**Angular sprue gripper with presence sensor**

**Who and why**
- We sell end-of-arm tooling by catalogue to small moulding shops.
- Their take-out robots pull the sprue from the mould and drop it at the granulator. A sprue left behind can wreck the mould, so the gripper must report what it holds.

**Use**
- Sprues 4 to 10 mm thick, usually 6 mm; payload 0.2 kg
- Tips open at least 24 mm
- Grip of at least 80 N on a 6 mm sprue at 6 bar, halfway along the exposed jaws
- Withstands a 100 N pull as the sprue leaves the mould, and a 150 N sideways knock at a jaw tip
- Closes in 0.02 s at 6 bar; opens when the air is vented
- Signal with a sprue held, none when shut empty
- Ten million cycles

**Fits**
- 20 mm split tool clamp, 25 mm wide, or an M17×1 mounting thread
- One air line, G1/8 to ISO 228, in the mounting end; filtered air, 2.5 to 8 bar
- Robot input: 24 V DC, PNP

**Size and surroundings**
- At most 145 mm long and 30 mm deep
- At most 60 mm wide with jaws open, cable excluded
- At most 200 g without cable
- Up to 50 °C beside the open mould

**Business**
- 1,000 a year
- Works cost under €110, sensor included
- Worn parts replaceable with ordinary workshop tools
- Processes and suppliers are open

---

**What the sprue asks for**

The payload is small: 0.2 kg weighs 2 N. The 100 N pull out of the mould and the 80 N grip set the sizes. Friction alone won't carry the pull, since 80 N on two faces at a coefficient of 0.2 holds only 32 N. One gripping face must therefore hook the sprue.

I put the pivots 28.7 mm below the middle of the exposed jaw. A grip of 80 N there needs 2.3 N m at each jaw. The return spring and friction take perhaps another 30 N of grip, so I need about 3.2 N m. With a lever of 17.7 mm that is 178 N, or a 19.5 mm bore at 6 bar. I choose 20 mm, which gives 188 N at 6 bar and 251 N at 8 bar.

**One piston or two**

A single piston in line with the shank could spread both jaws' tails. Pushing directly with the same lever, it would have to supply both jaws: 356 N, a 27.5 mm bore, and 32.5 mm with 2.5 mm walls. The limit is 30 mm. A wedge would allow a smaller bore, but it needs a longer stroke and adds loaded sliding faces.

Instead, two pistons lie back to back in one cross bore, with air fed between them. Each pushes its own jaw's tail outwards, and the body stays 25 mm deep. Nothing links the jaws, so the pair can follow a sprue that stands off the middle. The price is weak centring: the place where the sprue is let go isn't exact.

The pistons travel 5.8 mm to shut. The swept 3.6 cm³ takes about 25 cm³ of free air at 6 bar. A 1.5 mm inlet passes roughly 2 litres a second, so it fills in about 0.013 s. A 1 mm inlet would need about 0.028 s to reach full pressure, longer than the closing time.

**Pivots and levers**

One shared pin would make each hub half as thick and put its bush beside the load. I give each jaw its own 4 mm dowel, 5 mm from the middle, so both hubs keep their full 12 mm and the bush sits in the plane of the load. Gripping at 8 bar, a dowel carries about 251 + 160 + 36 = 447 N with the spring's push, or 11 MPa on a 4 × 10 mm polymer bush. Shut empty, the jaws meet close to the pivots and it carries about 690 N, or 17 MPa.

Each tail ends in an R4 nose on the piston's face. The lever falls from 20 mm open to 16.4 mm shut. From a 6 mm sprue to shut, the nose stays within about 0.7 mm of the piston's axis, so a short piston is hardly cocked. A 10 mm sprue at mid-jaw puts it about 1.6 mm off. The nose rubs as it rolls, so the contact face is a hardened 420 stainless disc pressed into the aluminium piston.

The jaws are 7075 aluminium, hard anodised, at about 15 g each. Steel would add some 54 g to the pair and take the gripper past 200 g. The highest stress should be in the sensor jaw's throat. I estimate 107 MPa at 8 bar, against about 140 MPa for endless pulsing load; this needs a fatigue test.

**Getting the jaws open again**

There is only one air line, so a spring must return the jaws. It sits across the jaws, 8.2 mm above the pivots and outside the air chamber. It gives 28 N open, which is 28 × 8.2 / 20 = 11.5 N at a piston. I estimate the seal's drag at 6 to 9 N. A pessimistic figure for such a seal exceeds 21 N, and then the pistons wouldn't come home. Drag is the first thing to measure; if it comes near 11.5 N, the pistons need a lower-friction seal before release.

A stiffer spring costs grip and life. This one already bows as the jaws shut, and I estimate that its stress swings from 500 to 915 MPa. That range of 415 MPa is close to the 440 MPa that shot-peened wire stands for ten million cycles. Peening is therefore mandatory.

Open, the jaws rest on the roof of the cylinder. This stop has a short arm, so the first piston home may pass the middle by up to 0.85 mm. Its seal lip starts 1.85 mm out and still clears the inlet's 0.75 mm radius. Shut empty, anvils near the pivots meet and keep the gripping faces 0.3 mm apart. Three degrees further, a toe on each hub stops the jaw before its piston can leave the bore.

**Knowing that a sprue is there**

A switch on a piston looks simple. But a 4 mm sprue changes a piston's place by only about 1.1 mm, and with unlinked jaws an off-centre sprue can hide even that.

I sense the sprue at one jaw's face instead. A sprung pad moves in by 0.7 mm and carries a steel set screw towards a bought inductive sensor of 1 mm range. The gap starts at 1.4 mm, and the screw is adjusted so that the signal comes after 0.4 mm of travel. Two small springs hold the pad out with 10 N. When the jaws shut empty nothing touches the pad. It bottoms on lands beside the target, so grip never passes through the sensor.

The other jaw has five gullets at 4.3 mm pitch, 2.4 mm deep, with square edges facing the pull. On the pad's side, 0.4 mm serrations bite. The pad's two cross pins carry the pull there, because their holes have 0.2 mm of play along the jaw and the rib has 0.3 mm.

**Making a thousand**

A die-casting tool at, say, €15,000 would add €15 to each of the first year's grippers, and the bore, slot and pin holes would still need cutting. Under a €110 ceiling that includes a sensor, I cut the body, shank, jaws, pistons, discs and pad from bar, and have the springs coiled. The body is milled 7075. The shank is a separate turned 6061 part, so nobody has to turn a long shank on a rectangular block.

Four M3 screws join them. A 150 N knock at the tip acts 79.4 mm above the joint, which puts about 277 N on each far screw; tightening to 1 N m gives roughly 1.7 kN. A 6 × 1.5 mm O-ring at the spigot's end seals the air with 23% squeeze.

Two identical acetal caps cover the dowels. They have no undercuts, so the mould needs no slides.

The sensor, seals, bushes, dowels, spring pins and screws are bought. The sensor's lead leaves towards the body over a rounded gutter, then runs in a slack loop to the tool holder, so the swinging jaw doesn't pull it tight.

**Putting it together and taking it apart**

The sealed pistons go into the greased bore first, led in by its mouth chamfers and by cones under the roof. The sawtooth jaw is pinned next and receives the spring. The complete sensor jaw is held against the spring while its dowel goes in, and the caps and shank follow. For service, a blade lifts the rear cap at a notch and a punch drives the dowels forwards. They push off the front cap.

**Check against the brief**

- Length: met, 127.4 mm shut and 127.7 mm at its longest, with the jaws about 6.5° open, against 145 mm.
- Depth: met, 26 mm over the caps; 30 mm is allowed.
- Open width: met, about 49 mm of the 60 mm without the cable.
- Mass: about 170 g estimated; to be confirmed by weighing.
- Tip opening: met, 27 mm where 24 mm is asked.
- Sprue range: met for size, with 12 mm between the open faces at the pad's inner end for a 10 mm sprue. Below about 2.8 mm, a sprue lying in a gullet may get only the pad springs' force and give no signal.
- Grip: 188 × 17.7 / 28.7 = 116 N before losses; about 86 N estimated after them. To be tested.
- Payload: to be tested at 2.5 bar, where I expect some 25 N of grip.
- Pull of 100 N: to be tested on real sprues.
- Knock of 150 N: to be tested. The sawtooth jaw sees about 28 MPa at its spring pocket (150 × 34 / 185).
- Air range and closing time: to be tested.
- Opening on vent: to be tested; seal drag is the main risk. The grip is lost with the air.
- Signal: to be tested after each screw is set.
- Ten million cycles: to be tested; the spring has the least margin.
- Clamp, thread, air port and 24 V PNP signal: met by the 20 h9 shank, M17×1, G1/8 and a 10–30 V PNP sensor. The 25 mm clamp has about 31 mm of plain shank below the flange screws' heads, which stop a wide clamp from reaching the flange.
- 50 °C: to be tested with the nitrile seals and polymer bushes.
- Service with ordinary tools: met, with a blade, punch and hexagon keys; refitting the dowels needs a press or vice.
- Cost: not costed. Bar stock, the slide-free cap mould and bought small parts serve it, but €110 isn't shown: part prices, the cap mould's share and assembly time must be added up before release.

design.py (build123d, millimetres) builds the pieces and their assembly, and ends with product, the parts list, where each made piece names the folder of its shop programs. Its other words: bodies: what moves as one, the first standing still; joins: how the copies of a body hold; joints: a tree, each at 0 in the pose drawn; stops: copies that meet at the end of a range; followers: pushed along until they touch; springs: their two ends; cables: drawn only; order: each copy with the way it comes from, and how far; show: about six seconds of the product at work; stands: false if it is held, hung or bolted down; mounted: what a wall, door or bench holds; part_of: the larger machine; yearly: how many are made in a year; spec: the ratings, loads, sizes and flows of such a product; drives: what moves each axis; tools: tool points with their payload.

FILE: design.py
"""Angular pneumatic sprue gripper with a sawtooth jaw and a sensing jaw."""
from math import asin, cos, degrees, pi, radians, sin, sqrt, tan

from build123d import *


# Shank and flange
shank_d, shank_play, shank_len, shank_chamfer = 20, 0.03, 43, 0.5  # 20 h9, for the split clamps of end-of-arm tooling
thread_d, thread_pitch, thread_len, thread_chamfer = 17, 1, 6.8, 0.6  # M17x1 mounting thread
relief_d, relief_from, shoulder_z = 15.5, 7.3, 8.6
flange_t, flange_chamfer = 5, 0.5
undercut_len, undercut_depth, undercut_angle = 1.9, 0.3, 15
port_d, port_pitch, port_depth = 9.728, 0.907, 8  # G1/8 air port to ISO 228
port_drill, port_drill_depth, passage_d = 8.8, 40, 5
spigot_d, spigot_h, spigot_play = 9, 1.5, 0.1  # pilots the body and backs the O-ring
oring_id, oring_cord, oring_gap = 6, 1.5, 1.15
screw_d, screw_clear, screw_drill, screw_dx, screw_dy = 3, 3.4, 2.5, 28, 18  # ISO 4762 M3
screw_head_d, screw_head_h = 5.5, 3
screw_key = 2.5  # hexagon socket
flange_screw_len, flange_tap, flange_drill = 12, 8.5, 10.5
lead_in = 0.3  # on seats, pins and hubs
overcut = 0.01  # a blend runs out this far past its face

# Body, from its base
body_w, body_t, body_h, corner_r = 35, 25, 52, 1.5
taper_z, taper, taper_r, crown_r = 35.5, 17, 5, 10
step_heights, step_in, step_r = (42.5, 47.5), 2.1, 1
bore_d, bore_z, bore_chamfer = 20, 20, 0.5  # 20 H8 cylinder
slot_w = 12.2
pivot_x, pivot_rise = 5, 17  # each jaw has a pin of its own, beside the middle and above the cylinder's axis
roof_drop, roof_half = 5.2, 11.4  # the cylinder's roof lies this far under the pins
funnel_d, funnel_rise, funnel_angle = 18, 1.6, 30  # blunts the slot's edges, and leads the seal's lip under the roof
pin_d, pin_len = 4, 22  # ISO 8734 dowel, m6
pin_guide, pin_seat = 4.02, 3.98  # it slips through the front cheek and is pressed into the rear one
inlet_d = 1.5  # stays between the seals' lips when one piston comes home past the middle
pivot_z = bore_z + pivot_rise

# Safety caps
cap_w, cap_from, cap_knee, cap_to, cap_r = 27.6, 26.2, 34.8, 41.1, 2
cap_proud, cap_bevel = 0.5, 0.7
cap_sunk, cap_play, cap_draft = 1, 0.15, 2
peg_dx, peg_z, peg_len, peg_tight = 21.2, 35, 4, 0.1  # two hollow pegs, pressed into holes reamed like the pins' seats
peg_bore, peg_draft, peg_root_r = 2.2, 1, 0.4
pry_d, pry_depth = 5, 1.6  # a blade lifts the rear cap here; a punch then drives out the pins, and they the front cap

# Pistons, from the middle of the bore
piston_play, piston_rim, thrust_d, piston_len = 0.1, 9, 11, 9.5
thrust_t, thrust_tight = 2, 0.04  # the thrust face is a hardened disc in an 11 H7 recess
stop_d, stop_h = 6, 0.4  # keeps the inlet open
groove_d, groove_from, groove_w = 14, 1.6, 2.5  # for a 20 x 14 lip seal
seal_w, seal_lip, seal_flare, seal_heel, lip_t = 2.25, 0.2, 0.8, 1, 0.5  # each lip stands 0.2 proud when free

# Both jaws, as they stand when shut: x outward from the middle, z from the pins
swing = 18
overtravel = 3  # a jaw may follow an off-centre sprue this far past the middle
jaw_t, jaw_len, tip_x = 12, 42.4, 0.15
heel_x, root_top = 1.15, 12.2
anvil_from, anvil_top = 8, 11  # an anvil on each heel reaches to the middle; the two meet when the jaws shut empty
tail_r, tail_x, tail_z = 46, 19.5, -7.6  # the back's arc, and its outermost point
tail_drop, tail_slant, tail_end_r = 21.2, 20, 0.5  # its end, when open
nose_r, nose_drop, nose_relief = 4, 20, 4  # where the piston pushes: on its axis while a sprue is gripped
knee_z, knee_r = -7.5, 10  # above the piston the tail thickens
throat_x, throat_drop, throat_r = 12, 3, 2.5  # clears the roof's end when open
hub_gap = 0.2  # between the middle and the hub when open
seat_from, seat_to = 6.5, 8  # lies on the roof when open
toe_from, toe_to = 1.8, 3  # lands on the roof at the end of the overtravel
bush_d, bush_len, bush_play, bush_tight = 5.5, 10, 0.04, 0.04  # in a 5.5 H7 seat, in the middle of the jaw's thickness
bush_shoulder, bush_chamfer = 4.9, 0.15
spring_rise, spring_pocket, spring_lead_in = 8.2, 9.3, 0.4  # the opening spring's pockets, in line when open
sensor_seat, sawtooth_seat = 11.2, 16.8  # their floors; the sensor's screw leaves less depth in its jaw
flare_x, flare_d = 10.3, 9.2  # from here each pocket widens upward by half the swing, for the spring's bow
spring_d, spring_wire, spring_coils, spring_free = 8.8, 1.1, 14.5, 40.5  # shot-peened DH wire; 28 N open, 40 N shut

# Sawtooth jaw
tooth_count, tooth_first, tooth_pitch, tooth_rake, tooth_land = 5, 19.05, 4.3, 30, 0.2
land_from, undercut_from = 16.7, 15.7
crest_x, crest_from, crest_r = 4.6, 38.7, 2
ledge_z, ledge_from, ledge_to, ledge_r = 17.7, 11.1, 14, 2
ledge_root_r = 1.3  # the cutter's radius in a sharp corner

# Sensor jaw
face_x, notch_z, notch_chamfer = 3.3, 17.1, 1
brow_x, ear_x, ear_top, ear_bottom, ear_r = 11, 19.7, 35.9, 33.3, 1
waist_z, waist_r = 28.7, 2.2
channel_w, channel_x, channel_from = 8.3, 13.6, 2.7
gutter_d, gutter_end = 5, -2  # room for the lead
gutter_x = 18.9  # its axis: the gutter is little more than half round
well_d, well_from, well_to, well_depth = 7, 26, 36.7, 2  # keeps metal away from the sensing face
window_d = 6  # in front of that face, through to the pad's pocket
cross_pin_d, cross_pin_bore, cross_pin_slit = 2, 1.25, 0.3  # ISO 8752 spring pin
cross_pin_tight = 0.04  # it is 2.3 across as sold, and closes in its hole
cross_pin_x, cross_pin_dz, rib_z, slit_angles = 6.3, 17.8, 29.9, (-80, 150)
sensor_screw_z, sensor_screw_len, sensor_tap, sensor_drill = 15.9, 10, 5.2, 6

# Sensing pad, in the sensor jaw's frame
pad_from, pad_back, pad_chamfer = 18.2, 1.9, 0.5
serration_count, serration_pitch, serration_depth = 24, 1, 0.4
rib_w, rib_len, rib_top, rib_r, rib_play = 6, 22.6, 8.6, 1.5, 0.3
# The pad bottoms on two small lands beside its target, which so goes in by about 0.6 or more even when a sprue rocks the pad.
pad_travel, land_r, land_blend = 0.7, 1.5, 3.2
target_d, target_pitch, target_len, target_key = 4, 0.7, 10, 2  # the sensor's target, an ISO 4026 M4 set screw
target_drill, target_clear, target_thread_from = 3.3, 4.2, 2
target_gap = 1.4  # from the sensor's face with the pad out; set from the pad's face so that it switches 0.4 further in
eye_w = 2.4
pad_spring_d, pad_spring_wire, pad_spring_coils, pad_spring_free = 3.5, 0.5, 7, 9  # both together 10 N out, 14 N in
pad_spring_hole, pad_spring_x, pad_spring_dz = 3.7, 3, 10
pad_gap = face_x - pad_back
pocket_x = rib_top + pad_gap + rib_play
pad_spring_heights = (rib_z - pad_spring_dz / 2, rib_z + pad_spring_dz / 2)
cross_pin_heights = (rib_z - cross_pin_dz / 2, rib_z + cross_pin_dz / 2)

# Sensor
sensor_len, sensor_w, sensor_h, sensor_from = 28, 8, 5.5, 7.9
neck_len, neck_w = 3, 6
seam_z, seam_w = 21.6, 0.15  # across its back
collar_d, collar_h, sensor_hole = 6.6, 0.2, 3.1
lead_d, lead_straight, lead_r, lead_bend = 3.2, 0.7, 5, 77

# Duty
rated_bar, peak_bar, closing_time = 6, 8, 0.02
grip_force, peak_grip = 80, 160  # N at mid-jaw: the least on a usual sprue at 6 bar, and the most on any at 8 bar
sprue_d, sprue_pull, knock = 6, 100, 150  # a usual sprue; N that draw it out of the mould; N across a jaw's tip

base_z = shank_len + flange_t
mid_jaw = (body_h - pivot_z + jaw_len) / 2
back_x = tail_x - tail_r + sqrt(tail_r**2 - (root_top - tail_z) ** 2)
tooth_depth = (tooth_pitch - tooth_land) * tan(radians(tooth_rake))
ON_BASE = (Align.CENTER, Align.CENTER, Align.MIN)


def turned(x, z, angle=swing):
    return Vector(x, z).rotate(Axis.Z, angle)


def in_jaw(x, z, angle=swing):
    """A point of the body, from the middle between the pins, in the frame of a jaw that stands open by this angle."""
    return Vector(pivot_x, 0) + turned(x - pivot_x, z, angle)


def piston_at(angle):
    """How far out a piston stands when its jaw has closed by this angle."""
    return in_jaw(piston_len + nose_r, -nose_drop, angle).X - nose_r - piston_len


nose = in_jaw(piston_len + nose_r, -nose_drop)
stroke = piston_at(swing + overtravel)
hub_front = (in_jaw(toe_from, -roof_drop, -overtravel), in_jaw(hub_gap, 0))  # the edge that leads the way into the slot
pivots = [(side * pivot_x, pivot_z) for side in (-1, 1)]
pegs = [(side * peg_dx / 2, peg_z) for side in (-1, 1)]


def round_corners(sketch, corners):
    """Rounds each corner (x, y, radius) of the sketch that is being built."""
    for x, y, radius in corners:
        fillet(sketch.vertices().sort_by_distance((x, y, 0))[0], radius)


def body_outline():
    crown_x = body_w / 2 - (body_h - taper_z) * tan(radians(taper))
    side = [(body_w / 2, 0), (body_w / 2, taper_z), (crown_x, body_h)]
    with BuildSketch() as outline:
        Polygon(*side, *[(-x, z) for x, z in side[::-1]], align=None)
        fillet(outline.vertices().group_by(Axis.Y)[-1], crown_r)
        fillet(outline.vertices().group_by(Axis.Y)[1], taper_r)
    return outline.sketch


def cap_outline(grow=0):
    top_x = cap_w / 2 - (cap_to - cap_knee) * tan(radians(taper))
    side = [(cap_w / 2, cap_from), (cap_w / 2, cap_knee), (top_x, cap_to)]
    with BuildSketch() as outline:
        Polygon(*side, *[(-x, z) for x, z in side[::-1]], align=None)
        fillet(outline.vertices(), cap_r)
        if grow:
            offset(amount=grow)
    return outline.sketch


def jaw_root():
    flank = Axis(nose + turned(-nose_r, 0, -nose_relief), turned(0, 1, -nose_relief))
    chin = Axis(nose + turned(-nose_r, 0, 2 * swing), turned(0, -1, 2 * swing))
    throat, knee, tip = in_jaw(throat_x, -throat_drop), flank.intersect(Axis((0, knee_z), (1, 0))), flank.intersect(chin)
    with BuildSketch() as root:
        Polygon((heel_x, root_top), (0, anvil_top), (0, anvil_from), *hub_front[::-1], in_jaw(toe_to, -roof_drop, -overtravel),
                in_jaw(seat_from, -roof_drop), in_jaw(seat_to, -roof_drop), throat, knee, tip, tip + chin.direction * tail_x,
                (2 * tail_x, root_top), align=None)
        round_corners(root, [(throat.X, throat.Y, throat_r), (knee.X, knee.Y, knee_r), (tip.X, tip.Y, nose_r)])
        with Locations((tail_x - tail_r, tail_z)):
            Circle(tail_r, mode=Mode.INTERSECT)
        with Locations(in_jaw(piston_len, -tail_drop)):
            Rectangle(tail_x, tail_x, rotation=swing + tail_slant, align=(Align.CENTER, Align.MAX), mode=Mode.SUBTRACT)
        fillet(root.vertices().sort_by(Axis((0, 0), turned(0, 1, swing + tail_slant)))[:2], tail_end_r)
    return root.sketch


def sawtooth_outline():
    with BuildSketch() as outline:
        add(jaw_root())
        Polygon((heel_x, root_top), (back_x, root_top), (ledge_to, ledge_z), (ledge_from, ledge_z), (crest_x, crest_from),
                (crest_x, jaw_len), (tip_x, jaw_len), (tip_x, land_from), (heel_x, undercut_from), align=None)
        round_corners(outline, [(ledge_to, ledge_z, ledge_r), (ledge_from, ledge_z, ledge_root_r), (crest_x, jaw_len, crest_r)])
    return outline.sketch


def sensor_jaw_outline():
    with BuildSketch() as outline:
        add(jaw_root())
        Polygon((heel_x, root_top), (back_x, root_top), (back_x, waist_z), (ear_x, ear_bottom), (ear_x, ear_top),
                (brow_x, jaw_len), (face_x, jaw_len), (face_x, notch_z), (heel_x + notch_chamfer, notch_z),
                (heel_x, notch_z - notch_chamfer), align=None)
        round_corners(outline, [(back_x, waist_z, waist_r), (ear_x, ear_bottom, ear_r), (ear_x, ear_top, ear_r),
                                (brow_x, jaw_len, ear_r)])
    return outline.sketch


def drilled(d, depth, angle=140):
    """The room that a drill leaves under z = 0, with its point."""
    with BuildPart() as hole:
        with BuildSketch(Plane.XZ):
            Polygon((0, 0), (0, -depth - d / 2 / tan(radians(angle / 2))), (d / 2, -depth), (d / 2, 0), align=None)
        revolve(axis=Axis.Z)
    return hole.part


def tapped(depth, drill_depth):
    """A blind M3 hole under z = 0."""
    with BuildPart() as hole:
        add(drilled(screw_drill, drill_depth))
        Cylinder(screw_d / 2, depth, align=(Align.CENTER, Align.CENTER, Align.MAX))
    return hole.part


def make_body():
    with BuildPart() as body:
        with BuildSketch(Plane.XZ):
            add(body_outline())
        extrude(amount=body_t / 2, both=True)
        fillet([e for e in body.edges() if abs(e.center().Y) > 1 and e.center().Z > 1], corner_r)

        # Two blended steps on each cheek
        low, high = step_heights
        face, mid, top = body_t / 2 + overcut, body_t / 2 - step_in, body_t / 2 - 2 * step_in
        with BuildSketch(Plane.YZ) as section:
            side = [(face, 0), (face, low), (mid, low), (mid, high), (top, high), (top, body_h)]
            Polygon(*side, *[(-y, z) for y, z in side[::-1]], align=None)
            fillet([v for v in section.vertices() if 0 < v.Y < body_h], step_r)
        extrude(amount=body_w, both=True, mode=Mode.INTERSECT)

        # Cylinder
        with Locations(Plane(origin=(body_w / 2, 0, bore_z), z_dir=(1, 0, 0)), Plane(origin=(-body_w / 2, 0, bore_z), z_dir=(-1, 0, 0))):
            CounterSinkHole(bore_d / 2, bore_d / 2 + bore_chamfer, body_w / 2, 90)

        # Jaw slot: over the roof, and down into both ends of the bore
        with Locations((0, 0, pivot_z - roof_drop)):
            Box(body_w, slot_w, body_h, align=ON_BASE, mode=Mode.SUBTRACT)
        with Locations(*[(side * (roof_half + body_w / 2), 0, bore_z) for side in (1, -1)]):
            Box(body_w, slot_w, body_h, align=ON_BASE, mode=Mode.SUBTRACT)

        # A shallow relief along the slot's edges ends in a cone under each end of the roof
        cone_len = funnel_d / 2 / tan(radians(funnel_angle))
        with Locations(*[Plane(origin=(side * roof_half, 0, bore_z + funnel_rise), z_dir=(side, 0, 0)) for side in (1, -1)]):
            Cylinder(funnel_d / 2, body_w / 2, align=ON_BASE, mode=Mode.SUBTRACT)
            Cone(0, funnel_d / 2, cone_len, align=(Align.CENTER, Align.CENTER, Align.MAX), mode=Mode.SUBTRACT)

        # Cap pockets with the holes for pins and pegs in their floors
        for face, pin_hole in ((Plane.XZ, pin_guide), (Plane.XZ.rotated((0, 0, 180)), pin_seat)):
            floor = face.offset(body_t / 2 - cap_sunk)
            with BuildSketch(floor):
                add(cap_outline(cap_play))
            extrude(amount=cap_sunk, mode=Mode.SUBTRACT)
            for places, hole in ((pivots, pin_hole), (pegs, pin_seat)):
                with Locations(*[floor * Pos(place) for place in places]):
                    CounterSinkHole(hole / 2, hole / 2 + lead_in, body_t / 2, 90)
        with Locations(Plane(origin=(0, body_t / 2, cap_from), z_dir=(0, 1, 0))):
            Hole(pry_d / 2, pry_depth)

        # Base: spigot and O-ring recess, air inlet, flange screws
        with Locations(Plane.XY.reverse()):
            Hole(spigot_d / 2, spigot_h + oring_gap)
            chamfer(body.faces().sort_by(Axis.Z)[0].inner_wires()[0].edges(), lead_in)
            Hole(inlet_d / 2, bore_z)
            with GridLocations(screw_dx, screw_dy, 2, 2):
                add(tapped(flange_tap, flange_drill), mode=Mode.SUBTRACT)
    return body.part


def shank_profile():
    """Radius and height of the turned outside, from the port's face to the flange."""
    r, undercut_z = (shank_d - shank_play) / 2, shank_len - undercut_len
    return [(thread_d / 2 - thread_chamfer, 0), (thread_d / 2, thread_chamfer), (thread_d / 2, thread_len),
            (relief_d / 2, relief_from), (relief_d / 2, shoulder_z), (r - shank_chamfer, shoulder_z),
            (r, shoulder_z + shank_chamfer), (r, undercut_z),
            (r - undercut_depth, undercut_z + undercut_depth / tan(radians(undercut_angle))), (r - undercut_depth, shank_len)]


def make_shank():
    with BuildPart() as shank:
        with BuildSketch(Plane.XY.offset(shank_len)):
            RectangleRounded(body_w, body_t, corner_r)
        extrude(amount=flange_t)
        chamfer(shank.edges().group_by(Axis.Z)[0], flange_chamfer)
        with BuildSketch(Plane.XZ):
            Polygon((0, 0), *shank_profile(), (0, shank_len), align=None)
        revolve(axis=Axis.Z)
        with Locations((0, 0, base_z)):
            Cylinder((spigot_d - spigot_play) / 2, spigot_h, align=ON_BASE)
        chamfer(shank.edges().group_by(Axis.Z)[-1], lead_in)
        with Locations((0, 0, base_z)):
            with GridLocations(screw_dx, screw_dy, 2, 2):
                Hole(screw_clear / 2, flange_t)
        with Locations(Plane.XY.reverse()):
            CounterSinkHole(port_d / 2, port_d / 2 + lead_in, port_depth, 90)
            add(drilled(port_drill, port_drill_depth), mode=Mode.SUBTRACT)
            Hole(passage_d / 2, base_z + spigot_h)
    return shank.part


def piston_profile():
    """Radius and height, from the stop boss to the outer face."""
    r, groove_to = (bore_d - piston_play) / 2, groove_from + groove_w
    return [(stop_d / 2, 0), (stop_d / 2 + stop_h, stop_h), (r - lead_in, stop_h), (r, stop_h + lead_in),
            (r, groove_from), (groove_d / 2, groove_from), (groove_d / 2, groove_to), (r, groove_to),
            (r, piston_rim - lead_in), (r - lead_in, piston_rim)]


def make_piston():
    with BuildPart() as piston:
        with BuildSketch(Plane.XZ):
            Polygon((0, 0), *piston_profile(), (0, piston_rim), align=None)
        revolve(axis=Axis.Z)
        with Locations((0, 0, piston_rim)):
            Hole(thrust_d / 2, piston_rim + thrust_t - piston_len)
        chamfer(piston.faces().sort_by(Axis.Z)[-1].inner_wires()[0].edges(), lead_in)
    return piston.part


def make_thrust_disc():
    with BuildPart() as disc:
        Cylinder((thrust_d + thrust_tight) / 2, thrust_t, align=ON_BASE)
        chamfer(disc.edges().group_by(Axis.Z)[0], lead_in)
    return disc.part


def pocket_plane(x, angle=swing):
    """Looks out of the spring's pocket from this place on its axis, and leans by the angle."""
    place, way = in_jaw(x, spring_rise), turned(-1, 0, angle)
    return Plane(origin=(place.X, 0, place.Y), x_dir=(0, 1, 0), z_dir=(way.X, 0, way.Y))


mouth_x = pivot_x - (pivot_x - spring_rise * sin(radians(swing))) / cos(radians(swing))  # where the pocket's axis leaves the heel


def jaw_blank(outline, spring_seat):
    """A jaw of that outline with its bush seat and spring pocket."""
    with BuildPart() as jaw:
        with BuildSketch(Plane.XZ):
            add(outline)
        extrude(amount=jaw_t / 2, both=True)
        with Locations(Plane.XZ.offset(jaw_t / 2) * Pos(pivot_x, 0)):
            CounterSinkHole(bush_d / 2, bush_d / 2 + lead_in, (jaw_t + bush_len) / 2, 90)
            Hole(bush_shoulder / 2)
        toe, front = hub_front
        for y in (-jaw_t / 2, jaw_t / 2):
            with BuildSketch(Plane(origin=(toe.X, y, toe.Y), x_dir=(0, 1, 0), z_dir=(front.X - toe.X, 0, front.Y - toe.Y))):
                RegularPolygon(lead_in, 4)
            extrude(amount=jaw_t, both=True, mode=Mode.SUBTRACT)
        for floor, size in ((pocket_plane(spring_seat), spring_pocket), (pocket_plane(flare_x, swing / 2), flare_d)):
            with BuildSketch(floor):
                Circle(size / 2)
            extrude(amount=tail_x, mode=Mode.SUBTRACT)
        with Locations(pocket_plane(mouth_x + spring_lead_in + spring_pocket / 2)):
            Cone(0, spring_pocket, spring_pocket, align=ON_BASE, mode=Mode.SUBTRACT)
    return jaw.part


def make_sawtooth_jaw():
    with BuildPart() as jaw:
        add(jaw_blank(sawtooth_outline(), sawtooth_seat))
        with BuildSketch(Plane.XZ):
            with Locations(*[(tip_x, tooth_first + k * tooth_pitch) for k in range(tooth_count)]):
                Polygon((0, 0), (tooth_depth, tooth_pitch - tooth_land), (0, tooth_pitch - tooth_land), align=None)
        extrude(amount=jaw_t, both=True, mode=Mode.SUBTRACT)
    return jaw.part


def make_sensor_jaw():
    with BuildPart() as jaw:
        add(jaw_blank(sensor_jaw_outline(), sensor_seat))

        # Pocket for the pad's rib, and the window for its target
        with BuildSketch(Plane.YZ):
            with Locations((0, rib_z)):
                RectangleRounded(rib_w + rib_play, rib_len + 2 * rib_play, rib_r)
        extrude(amount=pocket_x, mode=Mode.SUBTRACT)
        chamfer(jaw.faces().sort_by_distance((face_x, jaw_t / 3, rib_z))[0].inner_wires()[0].edges(), lead_in)
        with BuildSketch(Plane.YZ):
            with Locations((0, rib_z)):
                Circle(window_d / 2)
        extrude(amount=channel_x, mode=Mode.SUBTRACT)
        with Locations(Plane.XZ):
            with Locations(*[(cross_pin_x, z) for z in cross_pin_heights]):
                Hole(cross_pin_d / 2)

        # Sensor channel, with the well under the sensing face and the gutter for the lead
        floor = Plane.YZ.offset(channel_x)
        with BuildSketch(floor):
            with Locations((0, channel_from + jaw_len / 2)):
                SlotOverall(jaw_len, channel_w, rotation=90)
        extrude(amount=jaw_t, mode=Mode.SUBTRACT)
        with BuildSketch(floor):
            with Locations((0, (well_from + well_to) / 2)):
                SlotOverall(well_to - well_from, well_d, rotation=90)
        extrude(amount=-well_depth, mode=Mode.SUBTRACT)
        gutter_len = channel_from + channel_w / 2 - gutter_end
        with BuildPart(mode=Mode.SUBTRACT) as gutter:
            with BuildSketch(Plane.YZ.offset(gutter_x - gutter_d / 2)):
                with Locations((0, gutter_end + gutter_len / 2)):
                    SlotCenterToCenter(gutter_len, gutter_d, rotation=90)
            extrude(amount=2 * gutter_d)
            fillet(gutter.edges().group_by(Axis.X)[0], gutter_d / 2 - overcut)
        with Locations(floor):
            with Locations((0, sensor_screw_z)):
                add(tapped(sensor_tap, sensor_drill), mode=Mode.SUBTRACT)
    return jaw.part


def serration_heights():
    middle = (pad_from + jaw_len) / 2
    return [middle + (k - (serration_count - 1) / 2) * serration_pitch for k in range(serration_count)]


def pad_eyes():
    """The two oblong holes; their outer ends rest on the cross pins."""
    length = cross_pin_d + pad_gap + rib_play
    with BuildSketch() as eyes:
        with Locations((cross_pin_x + cross_pin_d / 2 - length / 2, rib_z)):
            with GridLocations(0, cross_pin_dz, 1, 2):
                SlotOverall(length, eye_w)
    return eyes.sketch


def pad_outline():
    with BuildSketch() as outline:
        with Locations((0, (pad_from + jaw_len) / 2)):
            Rectangle(jaw_t, jaw_len - pad_from)
        chamfer(outline.vertices(), pad_chamfer)
    return outline.sketch


def rib_outline():
    with BuildSketch() as outline:
        with Locations((0, rib_z)):
            RectangleRounded(rib_w, rib_len, rib_r)
    return outline.sketch


def lands_outline():
    """The rib's foot, with a land on each side."""
    with BuildSketch() as outline:
        add(rib_outline())
        with Locations((0, rib_z)):
            SlotCenterToCenter(rib_w, 2 * land_r)
        fillet([v for v in outline.vertices() if abs(abs(v.Y - rib_z) - land_r) < overcut], land_blend)
    return outline.sketch


def make_pad():
    with BuildPart() as pad:
        with BuildSketch(Plane.YZ.offset(tip_x)):
            add(pad_outline())
        extrude(amount=pad_back - tip_x)
        for outline, height in ((lands_outline(), pad_gap - pad_travel), (rib_outline(), rib_top - pad_back)):
            with BuildSketch(Plane.YZ.offset(pad_back)):
                add(outline)
            extrude(amount=height)
        with Locations(Plane.YZ.offset(rib_top)):
            with Locations(*[(0, z) for z in pad_spring_heights]):
                CounterSinkHole(pad_spring_hole / 2, pad_spring_hole / 2 + lead_in, rib_top - pad_spring_x, 90)
        with Locations(Plane(origin=(tip_x, 0, rib_z), z_dir=(-1, 0, 0))):
            CounterBoreHole(target_d / 2, target_clear / 2, target_thread_from - tip_x, rib_top)
        with BuildSketch(Plane.XZ):
            add(pad_eyes())
            with Locations(*[(tip_x, z) for z in serration_heights()]):
                RegularPolygon(serration_depth, 4)
        extrude(amount=jaw_t, both=True, mode=Mode.SUBTRACT)
    return pad.part


def peg():
    """A hollow peg under z = 0."""
    outer, inner = (pin_seat + peg_tight) / 2, peg_bore / 2
    mouth = inner + peg_len * tan(radians(peg_draft))
    with BuildPart() as stud:
        with BuildSketch(Plane.XZ) as section:
            Polygon((0, 0), (inner, 0), (mouth, -peg_len), (outer - lead_in, -peg_len), (outer, 2 * lead_in - peg_len), (outer, 0),
                    (outer + 2 * peg_root_r, 0), (outer, cap_sunk), (0, cap_sunk), align=None)
            round_corners(section, [(inner, 0, peg_root_r), (outer, 0, peg_root_r)])
        revolve(axis=Axis.Z)
    return stud.part


def make_cap():
    """Its back lies on z = 0; x and y are the body's x and z."""
    with BuildPart() as cap:
        with BuildSketch():
            add(cap_outline())
        extrude(amount=cap_sunk + cap_proud, taper=cap_draft)
        chamfer(cap.edges().group_by(Axis.Z)[-1], cap_bevel, cap_proud, reference=cap.faces().sort_by(Axis.Z)[-1])
        with Locations(*pegs):
            add(peg())
    return cap.part


def tube(outer, inner, length):
    with BuildPart() as piece:
        with BuildSketch():
            Circle(outer / 2)
            Circle(inner / 2, mode=Mode.SUBTRACT)
        extrude(amount=length)
    return piece.part


# Coil springs are drawn as tubes of their fitted length; the opening spring bows as the jaws close
def make_opening_spring():
    return tube(spring_d, spring_d - 2 * spring_wire, sensor_seat + sawtooth_seat)


def make_pad_spring():
    return tube(pad_spring_d, pad_spring_d - 2 * pad_spring_wire, pocket_x - pad_spring_x)


def make_bush():
    with BuildPart() as bush:
        add(tube(bush_d + bush_tight, pin_d + bush_play, bush_len))
        chamfer(bush.edges().filter_by(GeomType.CIRCLE), bush_chamfer)
    return bush.part


def make_pivot_pin():
    with BuildPart() as pin:
        Cylinder(pin_d / 2, pin_len)
        chamfer(pin.edges().filter_by(GeomType.CIRCLE), lead_in)
    return pin.part


def make_cross_pin():
    with BuildPart() as pin:
        with BuildSketch():
            Circle((cross_pin_d + cross_pin_tight) / 2)
            Circle(cross_pin_bore / 2, mode=Mode.SUBTRACT)
            Rectangle(cross_pin_d, cross_pin_slit, align=(Align.MIN, Align.CENTER), mode=Mode.SUBTRACT)
        extrude(amount=jaw_t / 2, both=True)
    return pin.part


def make_lip_seal():
    """Lips at z = 0, drawn as they stand free."""
    inner, outer = groove_d / 2, bore_d / 2
    with BuildPart() as seal:
        with BuildSketch(Plane.XZ):
            Polygon((inner - seal_lip, 0), (inner - seal_lip + lip_t, 0), ((inner + outer) / 2, seal_w - seal_heel),
                    (outer + seal_lip - lip_t, 0), (outer + seal_lip, 0), (outer - seal_lip, seal_flare), (outer - seal_lip, seal_w),
                    (inner + seal_lip, seal_w), (inner + seal_lip, seal_flare), align=None)
        revolve(axis=Axis.Z)
    return seal.part


def make_o_ring():
    with BuildPart() as ring:
        Torus((oring_id + oring_cord) / 2, oring_cord / 2)
    return ring.part


def cap_screw(length):
    with BuildPart() as screw:
        Cylinder(screw_head_d / 2, screw_head_h, align=ON_BASE)
        Cylinder(screw_d / 2, length, align=(Align.CENTER, Align.CENTER, Align.MAX))
        ends = screw.edges().filter_by(GeomType.CIRCLE).sort_by(Axis.Z)
        chamfer([ends[0], ends[-1]], lead_in)
        with BuildSketch(Plane.XY.offset(screw_head_h)):
            RegularPolygon(screw_key / 2, 6, major_radius=False)
        extrude(amount=-screw_head_h / 2, mode=Mode.SUBTRACT)
    return screw.part


def make_flange_screw():
    return cap_screw(flange_screw_len)


def make_sensor_screw():
    return cap_screw(sensor_screw_len)


def make_target_screw():
    with BuildPart() as screw:
        Cylinder(target_d / 2, target_len, align=(Align.CENTER, Align.CENTER, Align.MAX))
        chamfer(screw.edges().group_by(Axis.Z)[0], 0.7 * target_pitch)
        with BuildSketch():
            RegularPolygon(target_key / 2, 6, major_radius=False)
        extrude(amount=-target_key, mode=Mode.SUBTRACT)
    return screw.part


def make_sensor():
    """In the sensor jaw's frame; its sensing face looks through the window."""
    with BuildPart() as sensor:
        with BuildSketch(Plane.YZ.offset(channel_x)):
            with Locations((0, sensor_from)):
                Rectangle(neck_w, neck_len, align=(Align.CENTER, Align.MIN))
            with Locations((0, sensor_from + neck_len)):
                Rectangle(sensor_w, sensor_len - neck_len, align=(Align.CENTER, Align.MIN))
        extrude(amount=sensor_h)
        with Locations(Plane.YZ.offset(channel_x + sensor_h)):
            with Locations((0, sensor_screw_z)):
                Cylinder(collar_d / 2, collar_h, align=ON_BASE)
                Hole(sensor_hole / 2)
            with Locations((0, seam_z)):
                Box(sensor_w, seam_w, seam_w, mode=Mode.SUBTRACT)
    return sensor.part


middle = Vector(0, 0, base_z + pivot_z)
sensor_pivot, sawtooth_pivot = (middle + (x, 0, 0) for x, _ in pivots)
spring_ends = [middle + (x, 0, spring_rise) for x in (-sensor_seat, sawtooth_seat)]
cylinder = Vector(0, 0, base_z + bore_z)
half_turn = Rot(0, 0, 180)
at_sawtooth = Pos(sawtooth_pivot) * Rot(0, swing, 0) * Pos(-pivot_x, 0, 0)
at_sensor = half_turn * at_sawtooth
along_x, along_y = Rot(0, 90, 0), Rot(-90, 0, 0)
at_pistons = [Pos(cylinder) * half_turn * along_x, Pos(cylinder) * along_x]
at_cap = Pos(0, cap_sunk - body_t / 2, base_z) * Rot(90, 0, 0)

if __name__ == "__main__":
    piston, lip_seal, bush, cap = make_piston(), make_lip_seal(), make_bush(), make_cap()
    cross_pin, pad_spring, flange_screw = make_cross_pin(), make_pad_spring(), make_flange_screw()
    thrust_disc, pivot_pin = make_thrust_disc(), make_pivot_pin()
    assembly = Compound(children=[
        Location() * make_shank(),  # Shank-1
        Pos(0, 0, base_z) * make_body(),  # Body-1
        Pos(0, 0, base_z + spigot_h + oring_gap / 2) * make_o_ring(),  # O-ring-1
        *[Pos(0, 0, shank_len) * place * Rot(180, 0, 0) * flange_screw for place in GridLocations(screw_dx, screw_dy, 2, 2)],  # Flange screw
        *[place * piston for place in at_pistons],  # Piston
        *[place * Pos(0, 0, piston_len - thrust_t) * thrust_disc for place in at_pistons],  # Thrust disc
        *[place * Pos(0, 0, groove_from + groove_w - seal_w) * lip_seal for place in at_pistons],  # Lip seal
        at_sensor * make_sensor_jaw(),  # Sensor jaw-1
        at_sawtooth * make_sawtooth_jaw(),  # Sawtooth jaw-1
        *[place * Pos(pivot_x, -bush_len / 2, 0) * along_y * bush for place in (at_sensor, at_sawtooth)],  # Bush
        *[Pos(pivot) * along_y * pivot_pin for pivot in (sensor_pivot, sawtooth_pivot)],  # Pivot pin
        Pos(spring_ends[0]) * along_x * make_opening_spring(),  # Opening spring-1
        *[side * at_cap * cap for side in (Location(), half_turn)],  # Safety cap
        at_sensor * make_pad(),  # Pad-1
        at_sensor * Pos(channel_x - target_gap - target_len, 0, rib_z) * Rot(0, -90, 0) * make_target_screw(),  # Target screw-1
        *[at_sensor * Pos(pad_spring_x, 0, z) * along_x * pad_spring for z in pad_spring_heights],  # Pad spring
        *[at_sensor * Pos(cross_pin_x, 0, z) * along_y * Rot(0, 0, slit) * cross_pin for z, slit in zip(cross_pin_heights, slit_angles)],  # Cross pin
        at_sensor * make_sensor(),  # Sensor-1
        at_sensor * Pos(channel_x + sensor_h + collar_h, 0, sensor_screw_z) * along_x * make_sensor_screw(),  # Sensor screw-1
    ])


def on_sensor_jaw(x, z):
    return list((at_sensor * Pos(x, 0, z)).position)


def on_sawtooth(x, y, z):
    return list((at_sawtooth * Pos(x, y, z)).position)


def sensor_way(x, z):
    return list(Vector(on_sensor_jaw(x, z)) - Vector(on_sensor_jaw(0, 0)))


def pistons_for(gap):
    """Both pistons' places when the jaws stand this far apart at mid-jaw."""
    place = piston_at(swing - degrees(asin((gap / 2 - tip_x) / mid_jaw)))
    return {"sensor piston": place, "sawtooth piston": place}


def piston_force(bar):
    return round(bar / 10 * pi * bore_d**2 / 4)


lead_x = channel_x + sensor_h / 2
lead_end = Vector(lead_x + lead_r, sensor_from - lead_straight) + turned(-lead_r, 0, lead_bend)

product = {
    "name": "Angular sprue gripper with sensor",
    "yearly": 1000,
    "pieces": {
        "Shank": {"folder": "shank", "material": "aluminium 6061-T6", "finish": "anodised aluminium", "threads": [
            {"male": True, "d": thread_d, "pitch": thread_pitch, "from": [0, 0, 0], "to": [0, 0, thread_len]},
            {"male": False, "d": port_d, "pitch": port_pitch, "from": [0, 0, 0], "to": [0, 0, port_depth]}]},
        "Body": {"folder": "body", "material": "aluminium 7075-T6", "finish": "#2f9e44 anodised aluminium"},
        "Piston": {"folder": "piston", "material": "aluminium 7075-T6", "finish": "anodised aluminium"},
        "Thrust disc": {"folder": "thrust_disc", "material": "stainless steel 420", "finish": "stainless steel"},
        "Sensor jaw": {"folder": "sensor_jaw", "material": "aluminium 7075-T6", "finish": "anodised aluminium"},
        "Sawtooth jaw": {"folder": "sawtooth_jaw", "material": "aluminium 7075-T6", "finish": "anodised aluminium"},
        "Pad": {"folder": "pad", "material": "stainless steel 420", "finish": "stainless steel"},
        "Safety cap": {"folder": "safety_cap", "material": "acetal (POM)", "finish": "#858585 plastic"},
        "Opening spring": {"folder": "opening_spring", "material": "spring steel", "finish": "steel"},
        "Pad spring": {"folder": "pad_spring", "material": "stainless spring steel 301", "finish": "stainless steel"},
        "Flange screw": {"bought": f"ISO4762 M{screw_d}x{flange_screw_len}", "finish": "stainless steel"},
        "Sensor screw": {"bought": f"ISO4762 M{screw_d}x{sensor_screw_len}", "finish": "stainless steel"},
        "Target screw": {"bought": f"ISO4026 M{target_d}x{target_len}", "finish": "blackened steel"},
        "O-ring": {"bought": f"ORING {oring_id}x{oring_cord}", "material": "rubber NBR"},
        "Lip seal": {"bought": "pneumatic piston lip seal 20 x 14 x 2.25, NBR", "material": "rubber NBR", "finish": "black rubber", "grams": 0.4},
        "Bush": {"bought": "self-lubricating polymer plain bush 4 x 5.5 x 10, bore E10", "material": "PA6-GF30", "finish": "dark grey plastic", "grams": 0.15},
        "Pivot pin": {"bought": "hardened and ground dowel pin 4 m6 x 22, ISO 8734", "material": "bearing steel 100Cr6", "finish": "steel", "grams": 2.2},
        "Cross pin": {"bought": "slotted spring pin 2 x 12, ISO 8752", "material": "spring steel", "finish": "blackened steel", "grams": 0.2},
        "Sensor": {"bought": "inductive proximity sensor 28 x 8 x 5.5, range 1 mm, flush, PNP NO, 10-30 V DC 150 mA, with lead",
                   "material": "PP-GF30", "finish": "#f0c81e plastic", "grams": 2.5},
    },
    "bodies": {
        "body": ["Body-1", "Shank-1"],
        "sensor piston": ["Piston-1", "Thrust disc-1", "Lip seal-1"],
        "sawtooth piston": ["Piston-2", "Thrust disc-2", "Lip seal-2"],
        "sensor jaw": ["Sensor jaw-1", "Bush-1", "Cross pin-1", "Cross pin-2", "Sensor-1", "Sensor screw-1", "Pad spring-1", "Pad spring-2"],
        "sawtooth jaw": ["Sawtooth jaw-1", "Bush-2", "Opening spring-1"],
        "pad": ["Pad-1", "Target screw-1"],
    },
    # All six screws are set with medium-strength threadlocker. Bore, seals, thrust discs and spring pockets get a PTFE grease.
    "joins": [
        ["Bush-1", "Sensor jaw-1", "press"], ["Bush-2", "Sawtooth jaw-1", "press"],
        ["Cross pin-1", "Sensor jaw-1", "press"], ["Cross pin-2", "Sensor jaw-1", "press"],
        ["Thrust disc-1", "Piston-1", "press"], ["Thrust disc-2", "Piston-2", "press"],
        ["Pivot pin-1", "Body-1", "press"], ["Pivot pin-2", "Body-1", "press"],
        ["Safety cap-1", "Body-1", "press"], ["Safety cap-2", "Body-1", "press"],
        ["Target screw-1", "Pad-1", "glue"],  # it is tightened against nothing: the threadlocker keeps its setting
    ],
    "joints": [
        {"name": "sensor piston", "type": "slide", "on": "body", "moves": "sensor piston", "at": list(cylinder), "axis": [-1, 0, 0], "range": [0, stroke]},
        {"name": "sawtooth piston", "type": "slide", "on": "body", "moves": "sawtooth piston", "at": list(cylinder), "axis": [1, 0, 0], "range": [0, stroke]},
        {"name": "sensor jaw", "type": "hinge", "on": "body", "moves": "sensor jaw", "at": list(sensor_pivot), "axis": [0, 1, 0], "range": [0, swing + overtravel]},
        {"name": "sawtooth jaw", "type": "hinge", "on": "body", "moves": "sawtooth jaw", "at": list(sawtooth_pivot), "axis": [0, -1, 0], "range": [0, swing + overtravel]},
        {"name": "pad", "type": "slide", "on": "sensor jaw", "moves": "pad", "at": on_sensor_jaw(cross_pin_x, rib_z), "axis": sensor_way(1, 0), "range": [0, pad_travel]},
    ],
    "followers": [
        {"joint": "sensor jaw", "between": ["Sensor jaw-1", "Thrust disc-1"], "toward": -1},
        {"joint": "sawtooth jaw", "between": ["Sawtooth jaw-1", "Thrust disc-2"], "toward": -1},
    ],
    "stops": [
        {"joint": "sensor piston", "at": 0, "between": ["Piston-1", "Piston-2"]},
        {"joint": "sawtooth piston", "at": 0, "between": ["Piston-2", "Piston-1"]},
        {"joint": "sensor piston", "at": stroke, "between": ["Thrust disc-1", "Sensor jaw-1"]},
        {"joint": "sawtooth piston", "at": stroke, "between": ["Thrust disc-2", "Sawtooth jaw-1"]},
        *[{"joint": joint, "at": angle, "between": [copy, "Body-1"]}
          for joint, copy in (("sensor jaw", "Sensor jaw-1"), ("sawtooth jaw", "Sawtooth jaw-1")) for angle in (0, swing + overtravel)],
        {"joint": "pad", "at": 0, "between": ["Pad-1", "Cross pin-1"]},
        {"joint": "pad", "at": pad_travel, "between": ["Pad-1", "Sensor jaw-1"]},
    ],
    "springs": [
        {"copy": "Opening spring-1", "from": ["sensor jaw", list(spring_ends[0])], "to": ["sawtooth jaw", list(spring_ends[1])]},
        *[{"copy": f"Pad spring-{k + 1}", "from": ["pad", on_sensor_jaw(pad_spring_x, z)], "to": ["sensor jaw", on_sensor_jaw(pocket_x, z)]}
          for k, z in enumerate(pad_spring_heights)],
    ],
    "drives": [
        {"joint": joint, "by": ["Body-1", copy], "rated": piston_force(rated_bar), "peak": piston_force(peak_bar), "speed": round(piston_at(swing) / closing_time), "brake": False}
        for joint, copy in (("sensor piston", "Piston-1"), ("sawtooth piston", "Piston-2"))
    ],
    "tools": [{"on": "Pad-1", "at": on_sensor_jaw(tip_x, mid_jaw), "payload_kg": 0.2}],
    # Air: 2.5 to 8 bar from a 3/2 valve on the robot, through the G1/8 port to both pistons; the robot's stop circuit vents it.
    # 24 V DC, 10 mA idle and 150 mA at most, from the robot's input card to the sensor by its own three-core lead:
    # brown +24 V, blue 0 V, black to the "sprue present" input. The lead is potted in the sensor, and runs on in a slack loop
    # to a tie on the tool's holder; it is drawn only as far as its first bend
    "cables": [
        {"d": lead_d, "finish": "#f0c81e plastic", "through": [
            ["sensor jaw", on_sensor_jaw(lead_x, sensor_from), sensor_way(0, -1)],
            ["sensor jaw", on_sensor_jaw(lead_end.X, lead_end.Y), sensor_way(sin(radians(lead_bend)), -cos(radians(lead_bend)))]]},
    ],
    "order": [
        {"put": ["Body-1"]},
        *[step for k, name, side in ((1, "sensor piston", -1), (2, "sawtooth piston", 1)) for step in (
            {"group": name, "steps": [
                {"put": [f"Piston-{k}"]},
                {"put": [f"Thrust disc-{k}"], "from": [side, 0, 0], "travel": 10},
                {"put": [f"Lip seal-{k}"], "from": [-side, 0, 0], "travel": 10}]},
            {"put": [f"@{name}"], "from": [side, 0, 0], "travel": 25})],
        {"group": "sawtooth jaw", "steps": [{"put": ["Sawtooth jaw-1"]}, {"put": ["Bush-2"], "from": [0, -1, 0], "travel": 15}]},
        {"put": ["@sawtooth jaw"], "from": [1, 0, 0], "travel": 30},
        {"put": ["Pivot pin-2"], "from": [0, -1, 0], "travel": 28},
        {"put": ["Opening spring-1"], "from": [-1, 0, 0], "travel": 40},
        {"group": "sensor jaw", "steps": [
            {"put": ["Sensor jaw-1"]},
            {"put": ["Bush-1"], "from": [0, 1, 0], "travel": 15},
            {"group": "pad", "steps": [{"put": ["Pad-1"]}, {"put": ["Pad spring-1", "Pad spring-2"], "from": sensor_way(1, 0), "travel": 12}]},
            {"put": ["@pad"], "from": sensor_way(-1, 0), "travel": 20},
            {"put": ["Cross pin-1", "Cross pin-2"], "from": [0, -1, 0], "travel": 15},
            {"put": ["Sensor-1"], "from": sensor_way(1, 0), "travel": 12},
            {"put": ["Sensor screw-1"], "from": sensor_way(1, 0), "travel": 15},
            {"put": ["Target screw-1"], "from": sensor_way(-1, 0), "travel": 15}]},
        {"put": ["@sensor jaw"], "from": [-1, 0, 0], "travel": 30},
        {"put": ["Pivot pin-1"], "from": [0, -1, 0], "travel": 28},
        {"put": ["Safety cap-1"], "from": [0, -1, 0], "travel": 10},
        {"put": ["Safety cap-2"], "from": [0, 1, 0], "travel": 10},
        {"put": ["O-ring-1"], "from": [0, 0, -1], "travel": 10},
        {"put": ["Shank-1"], "from": [0, 0, -1], "travel": 10},
        {"put": [f"Flange screw-{k}" for k in range(1, 5)], "from": [0, 0, -1], "travel": 20},
    ],
    "show": [
        {"move": pistons_for(sprue_d), "seconds": 1},
        {"move": {**pistons_for(sprue_d - pad_travel), "pad": pad_travel}, "seconds": 0.8},
        {"move": {**pistons_for(sprue_d), "pad": 0}, "seconds": 0.8},
        {"move": {"sensor piston": 0, "sawtooth piston": 0}, "seconds": 1},
        {"move": pistons_for(2 * tip_x), "seconds": 1.2},
        {"move": {"sensor piston": 0, "sawtooth piston": 0}, "seconds": 1.2},
    ],
    "stands": False,
    "mounted": ["Shank-1"],
    "part_of": "take-out robot of an injection moulding machine",
    "spec": {
        "grams": 160,
        "size": [None, None, 130],
        "mates": [["Shank-1", "M17x1"], ["Shank-1", "G1/8"]],
        "volts": 24,
        "work": [{"drive": f"{side} piston", "by": "fluid", "out": f"{side} jaw", "travel": swing,
                  "newtons": grip_force * mid_jaw, "rated": piston_force(rated_bar)} for side in ("sensor", "sawtooth")],
        "loads": [
            {"in": "Body-1", "bar": peak_bar},
            {"on": "Sawtooth jaw-1", "newtons": peak_grip, "way": [cos(radians(swing)), 0, -sin(radians(swing))], "at": on_sawtooth(tip_x, 0, mid_jaw)},
            {"on": "Pad-1", "newtons": peak_grip, "way": sensor_way(1, 0), "at": on_sensor_jaw(tip_x, mid_jaw)},
            {"on": "Sawtooth jaw-1", "newtons": sprue_pull, "way": [sin(radians(swing)), 0, cos(radians(swing))], "at": on_sawtooth(tip_x, 0, mid_jaw)},
            {"on": "Pad-1", "newtons": sprue_pull, "way": sensor_way(0, 1), "at": on_sensor_jaw(tip_x, mid_jaw)},
            *[{"on": copy, "newtons": piston_force(peak_bar), "way": [side, 0, 0], "at": list(middle + (side * piston_len, 0, -nose_drop))}
              for copy, side in (("Sensor jaw-1", -1), ("Sawtooth jaw-1", 1))],
            {"on": "Sawtooth jaw-1", "newtons": knock, "way": [0, 1, 0], "at": on_sawtooth(crest_x, -jaw_t / 2, crest_from)},
        ],
        # The air ends between the pistons and leaves by the way it came; "out" is that chamber
        "flows": [{"of": "air", "bar": peak_bar, "in": [0, 0, 1], "out": list(cylinder + (0, 0, -bore_d / 3)), "bore": inlet_d}],
    },
}
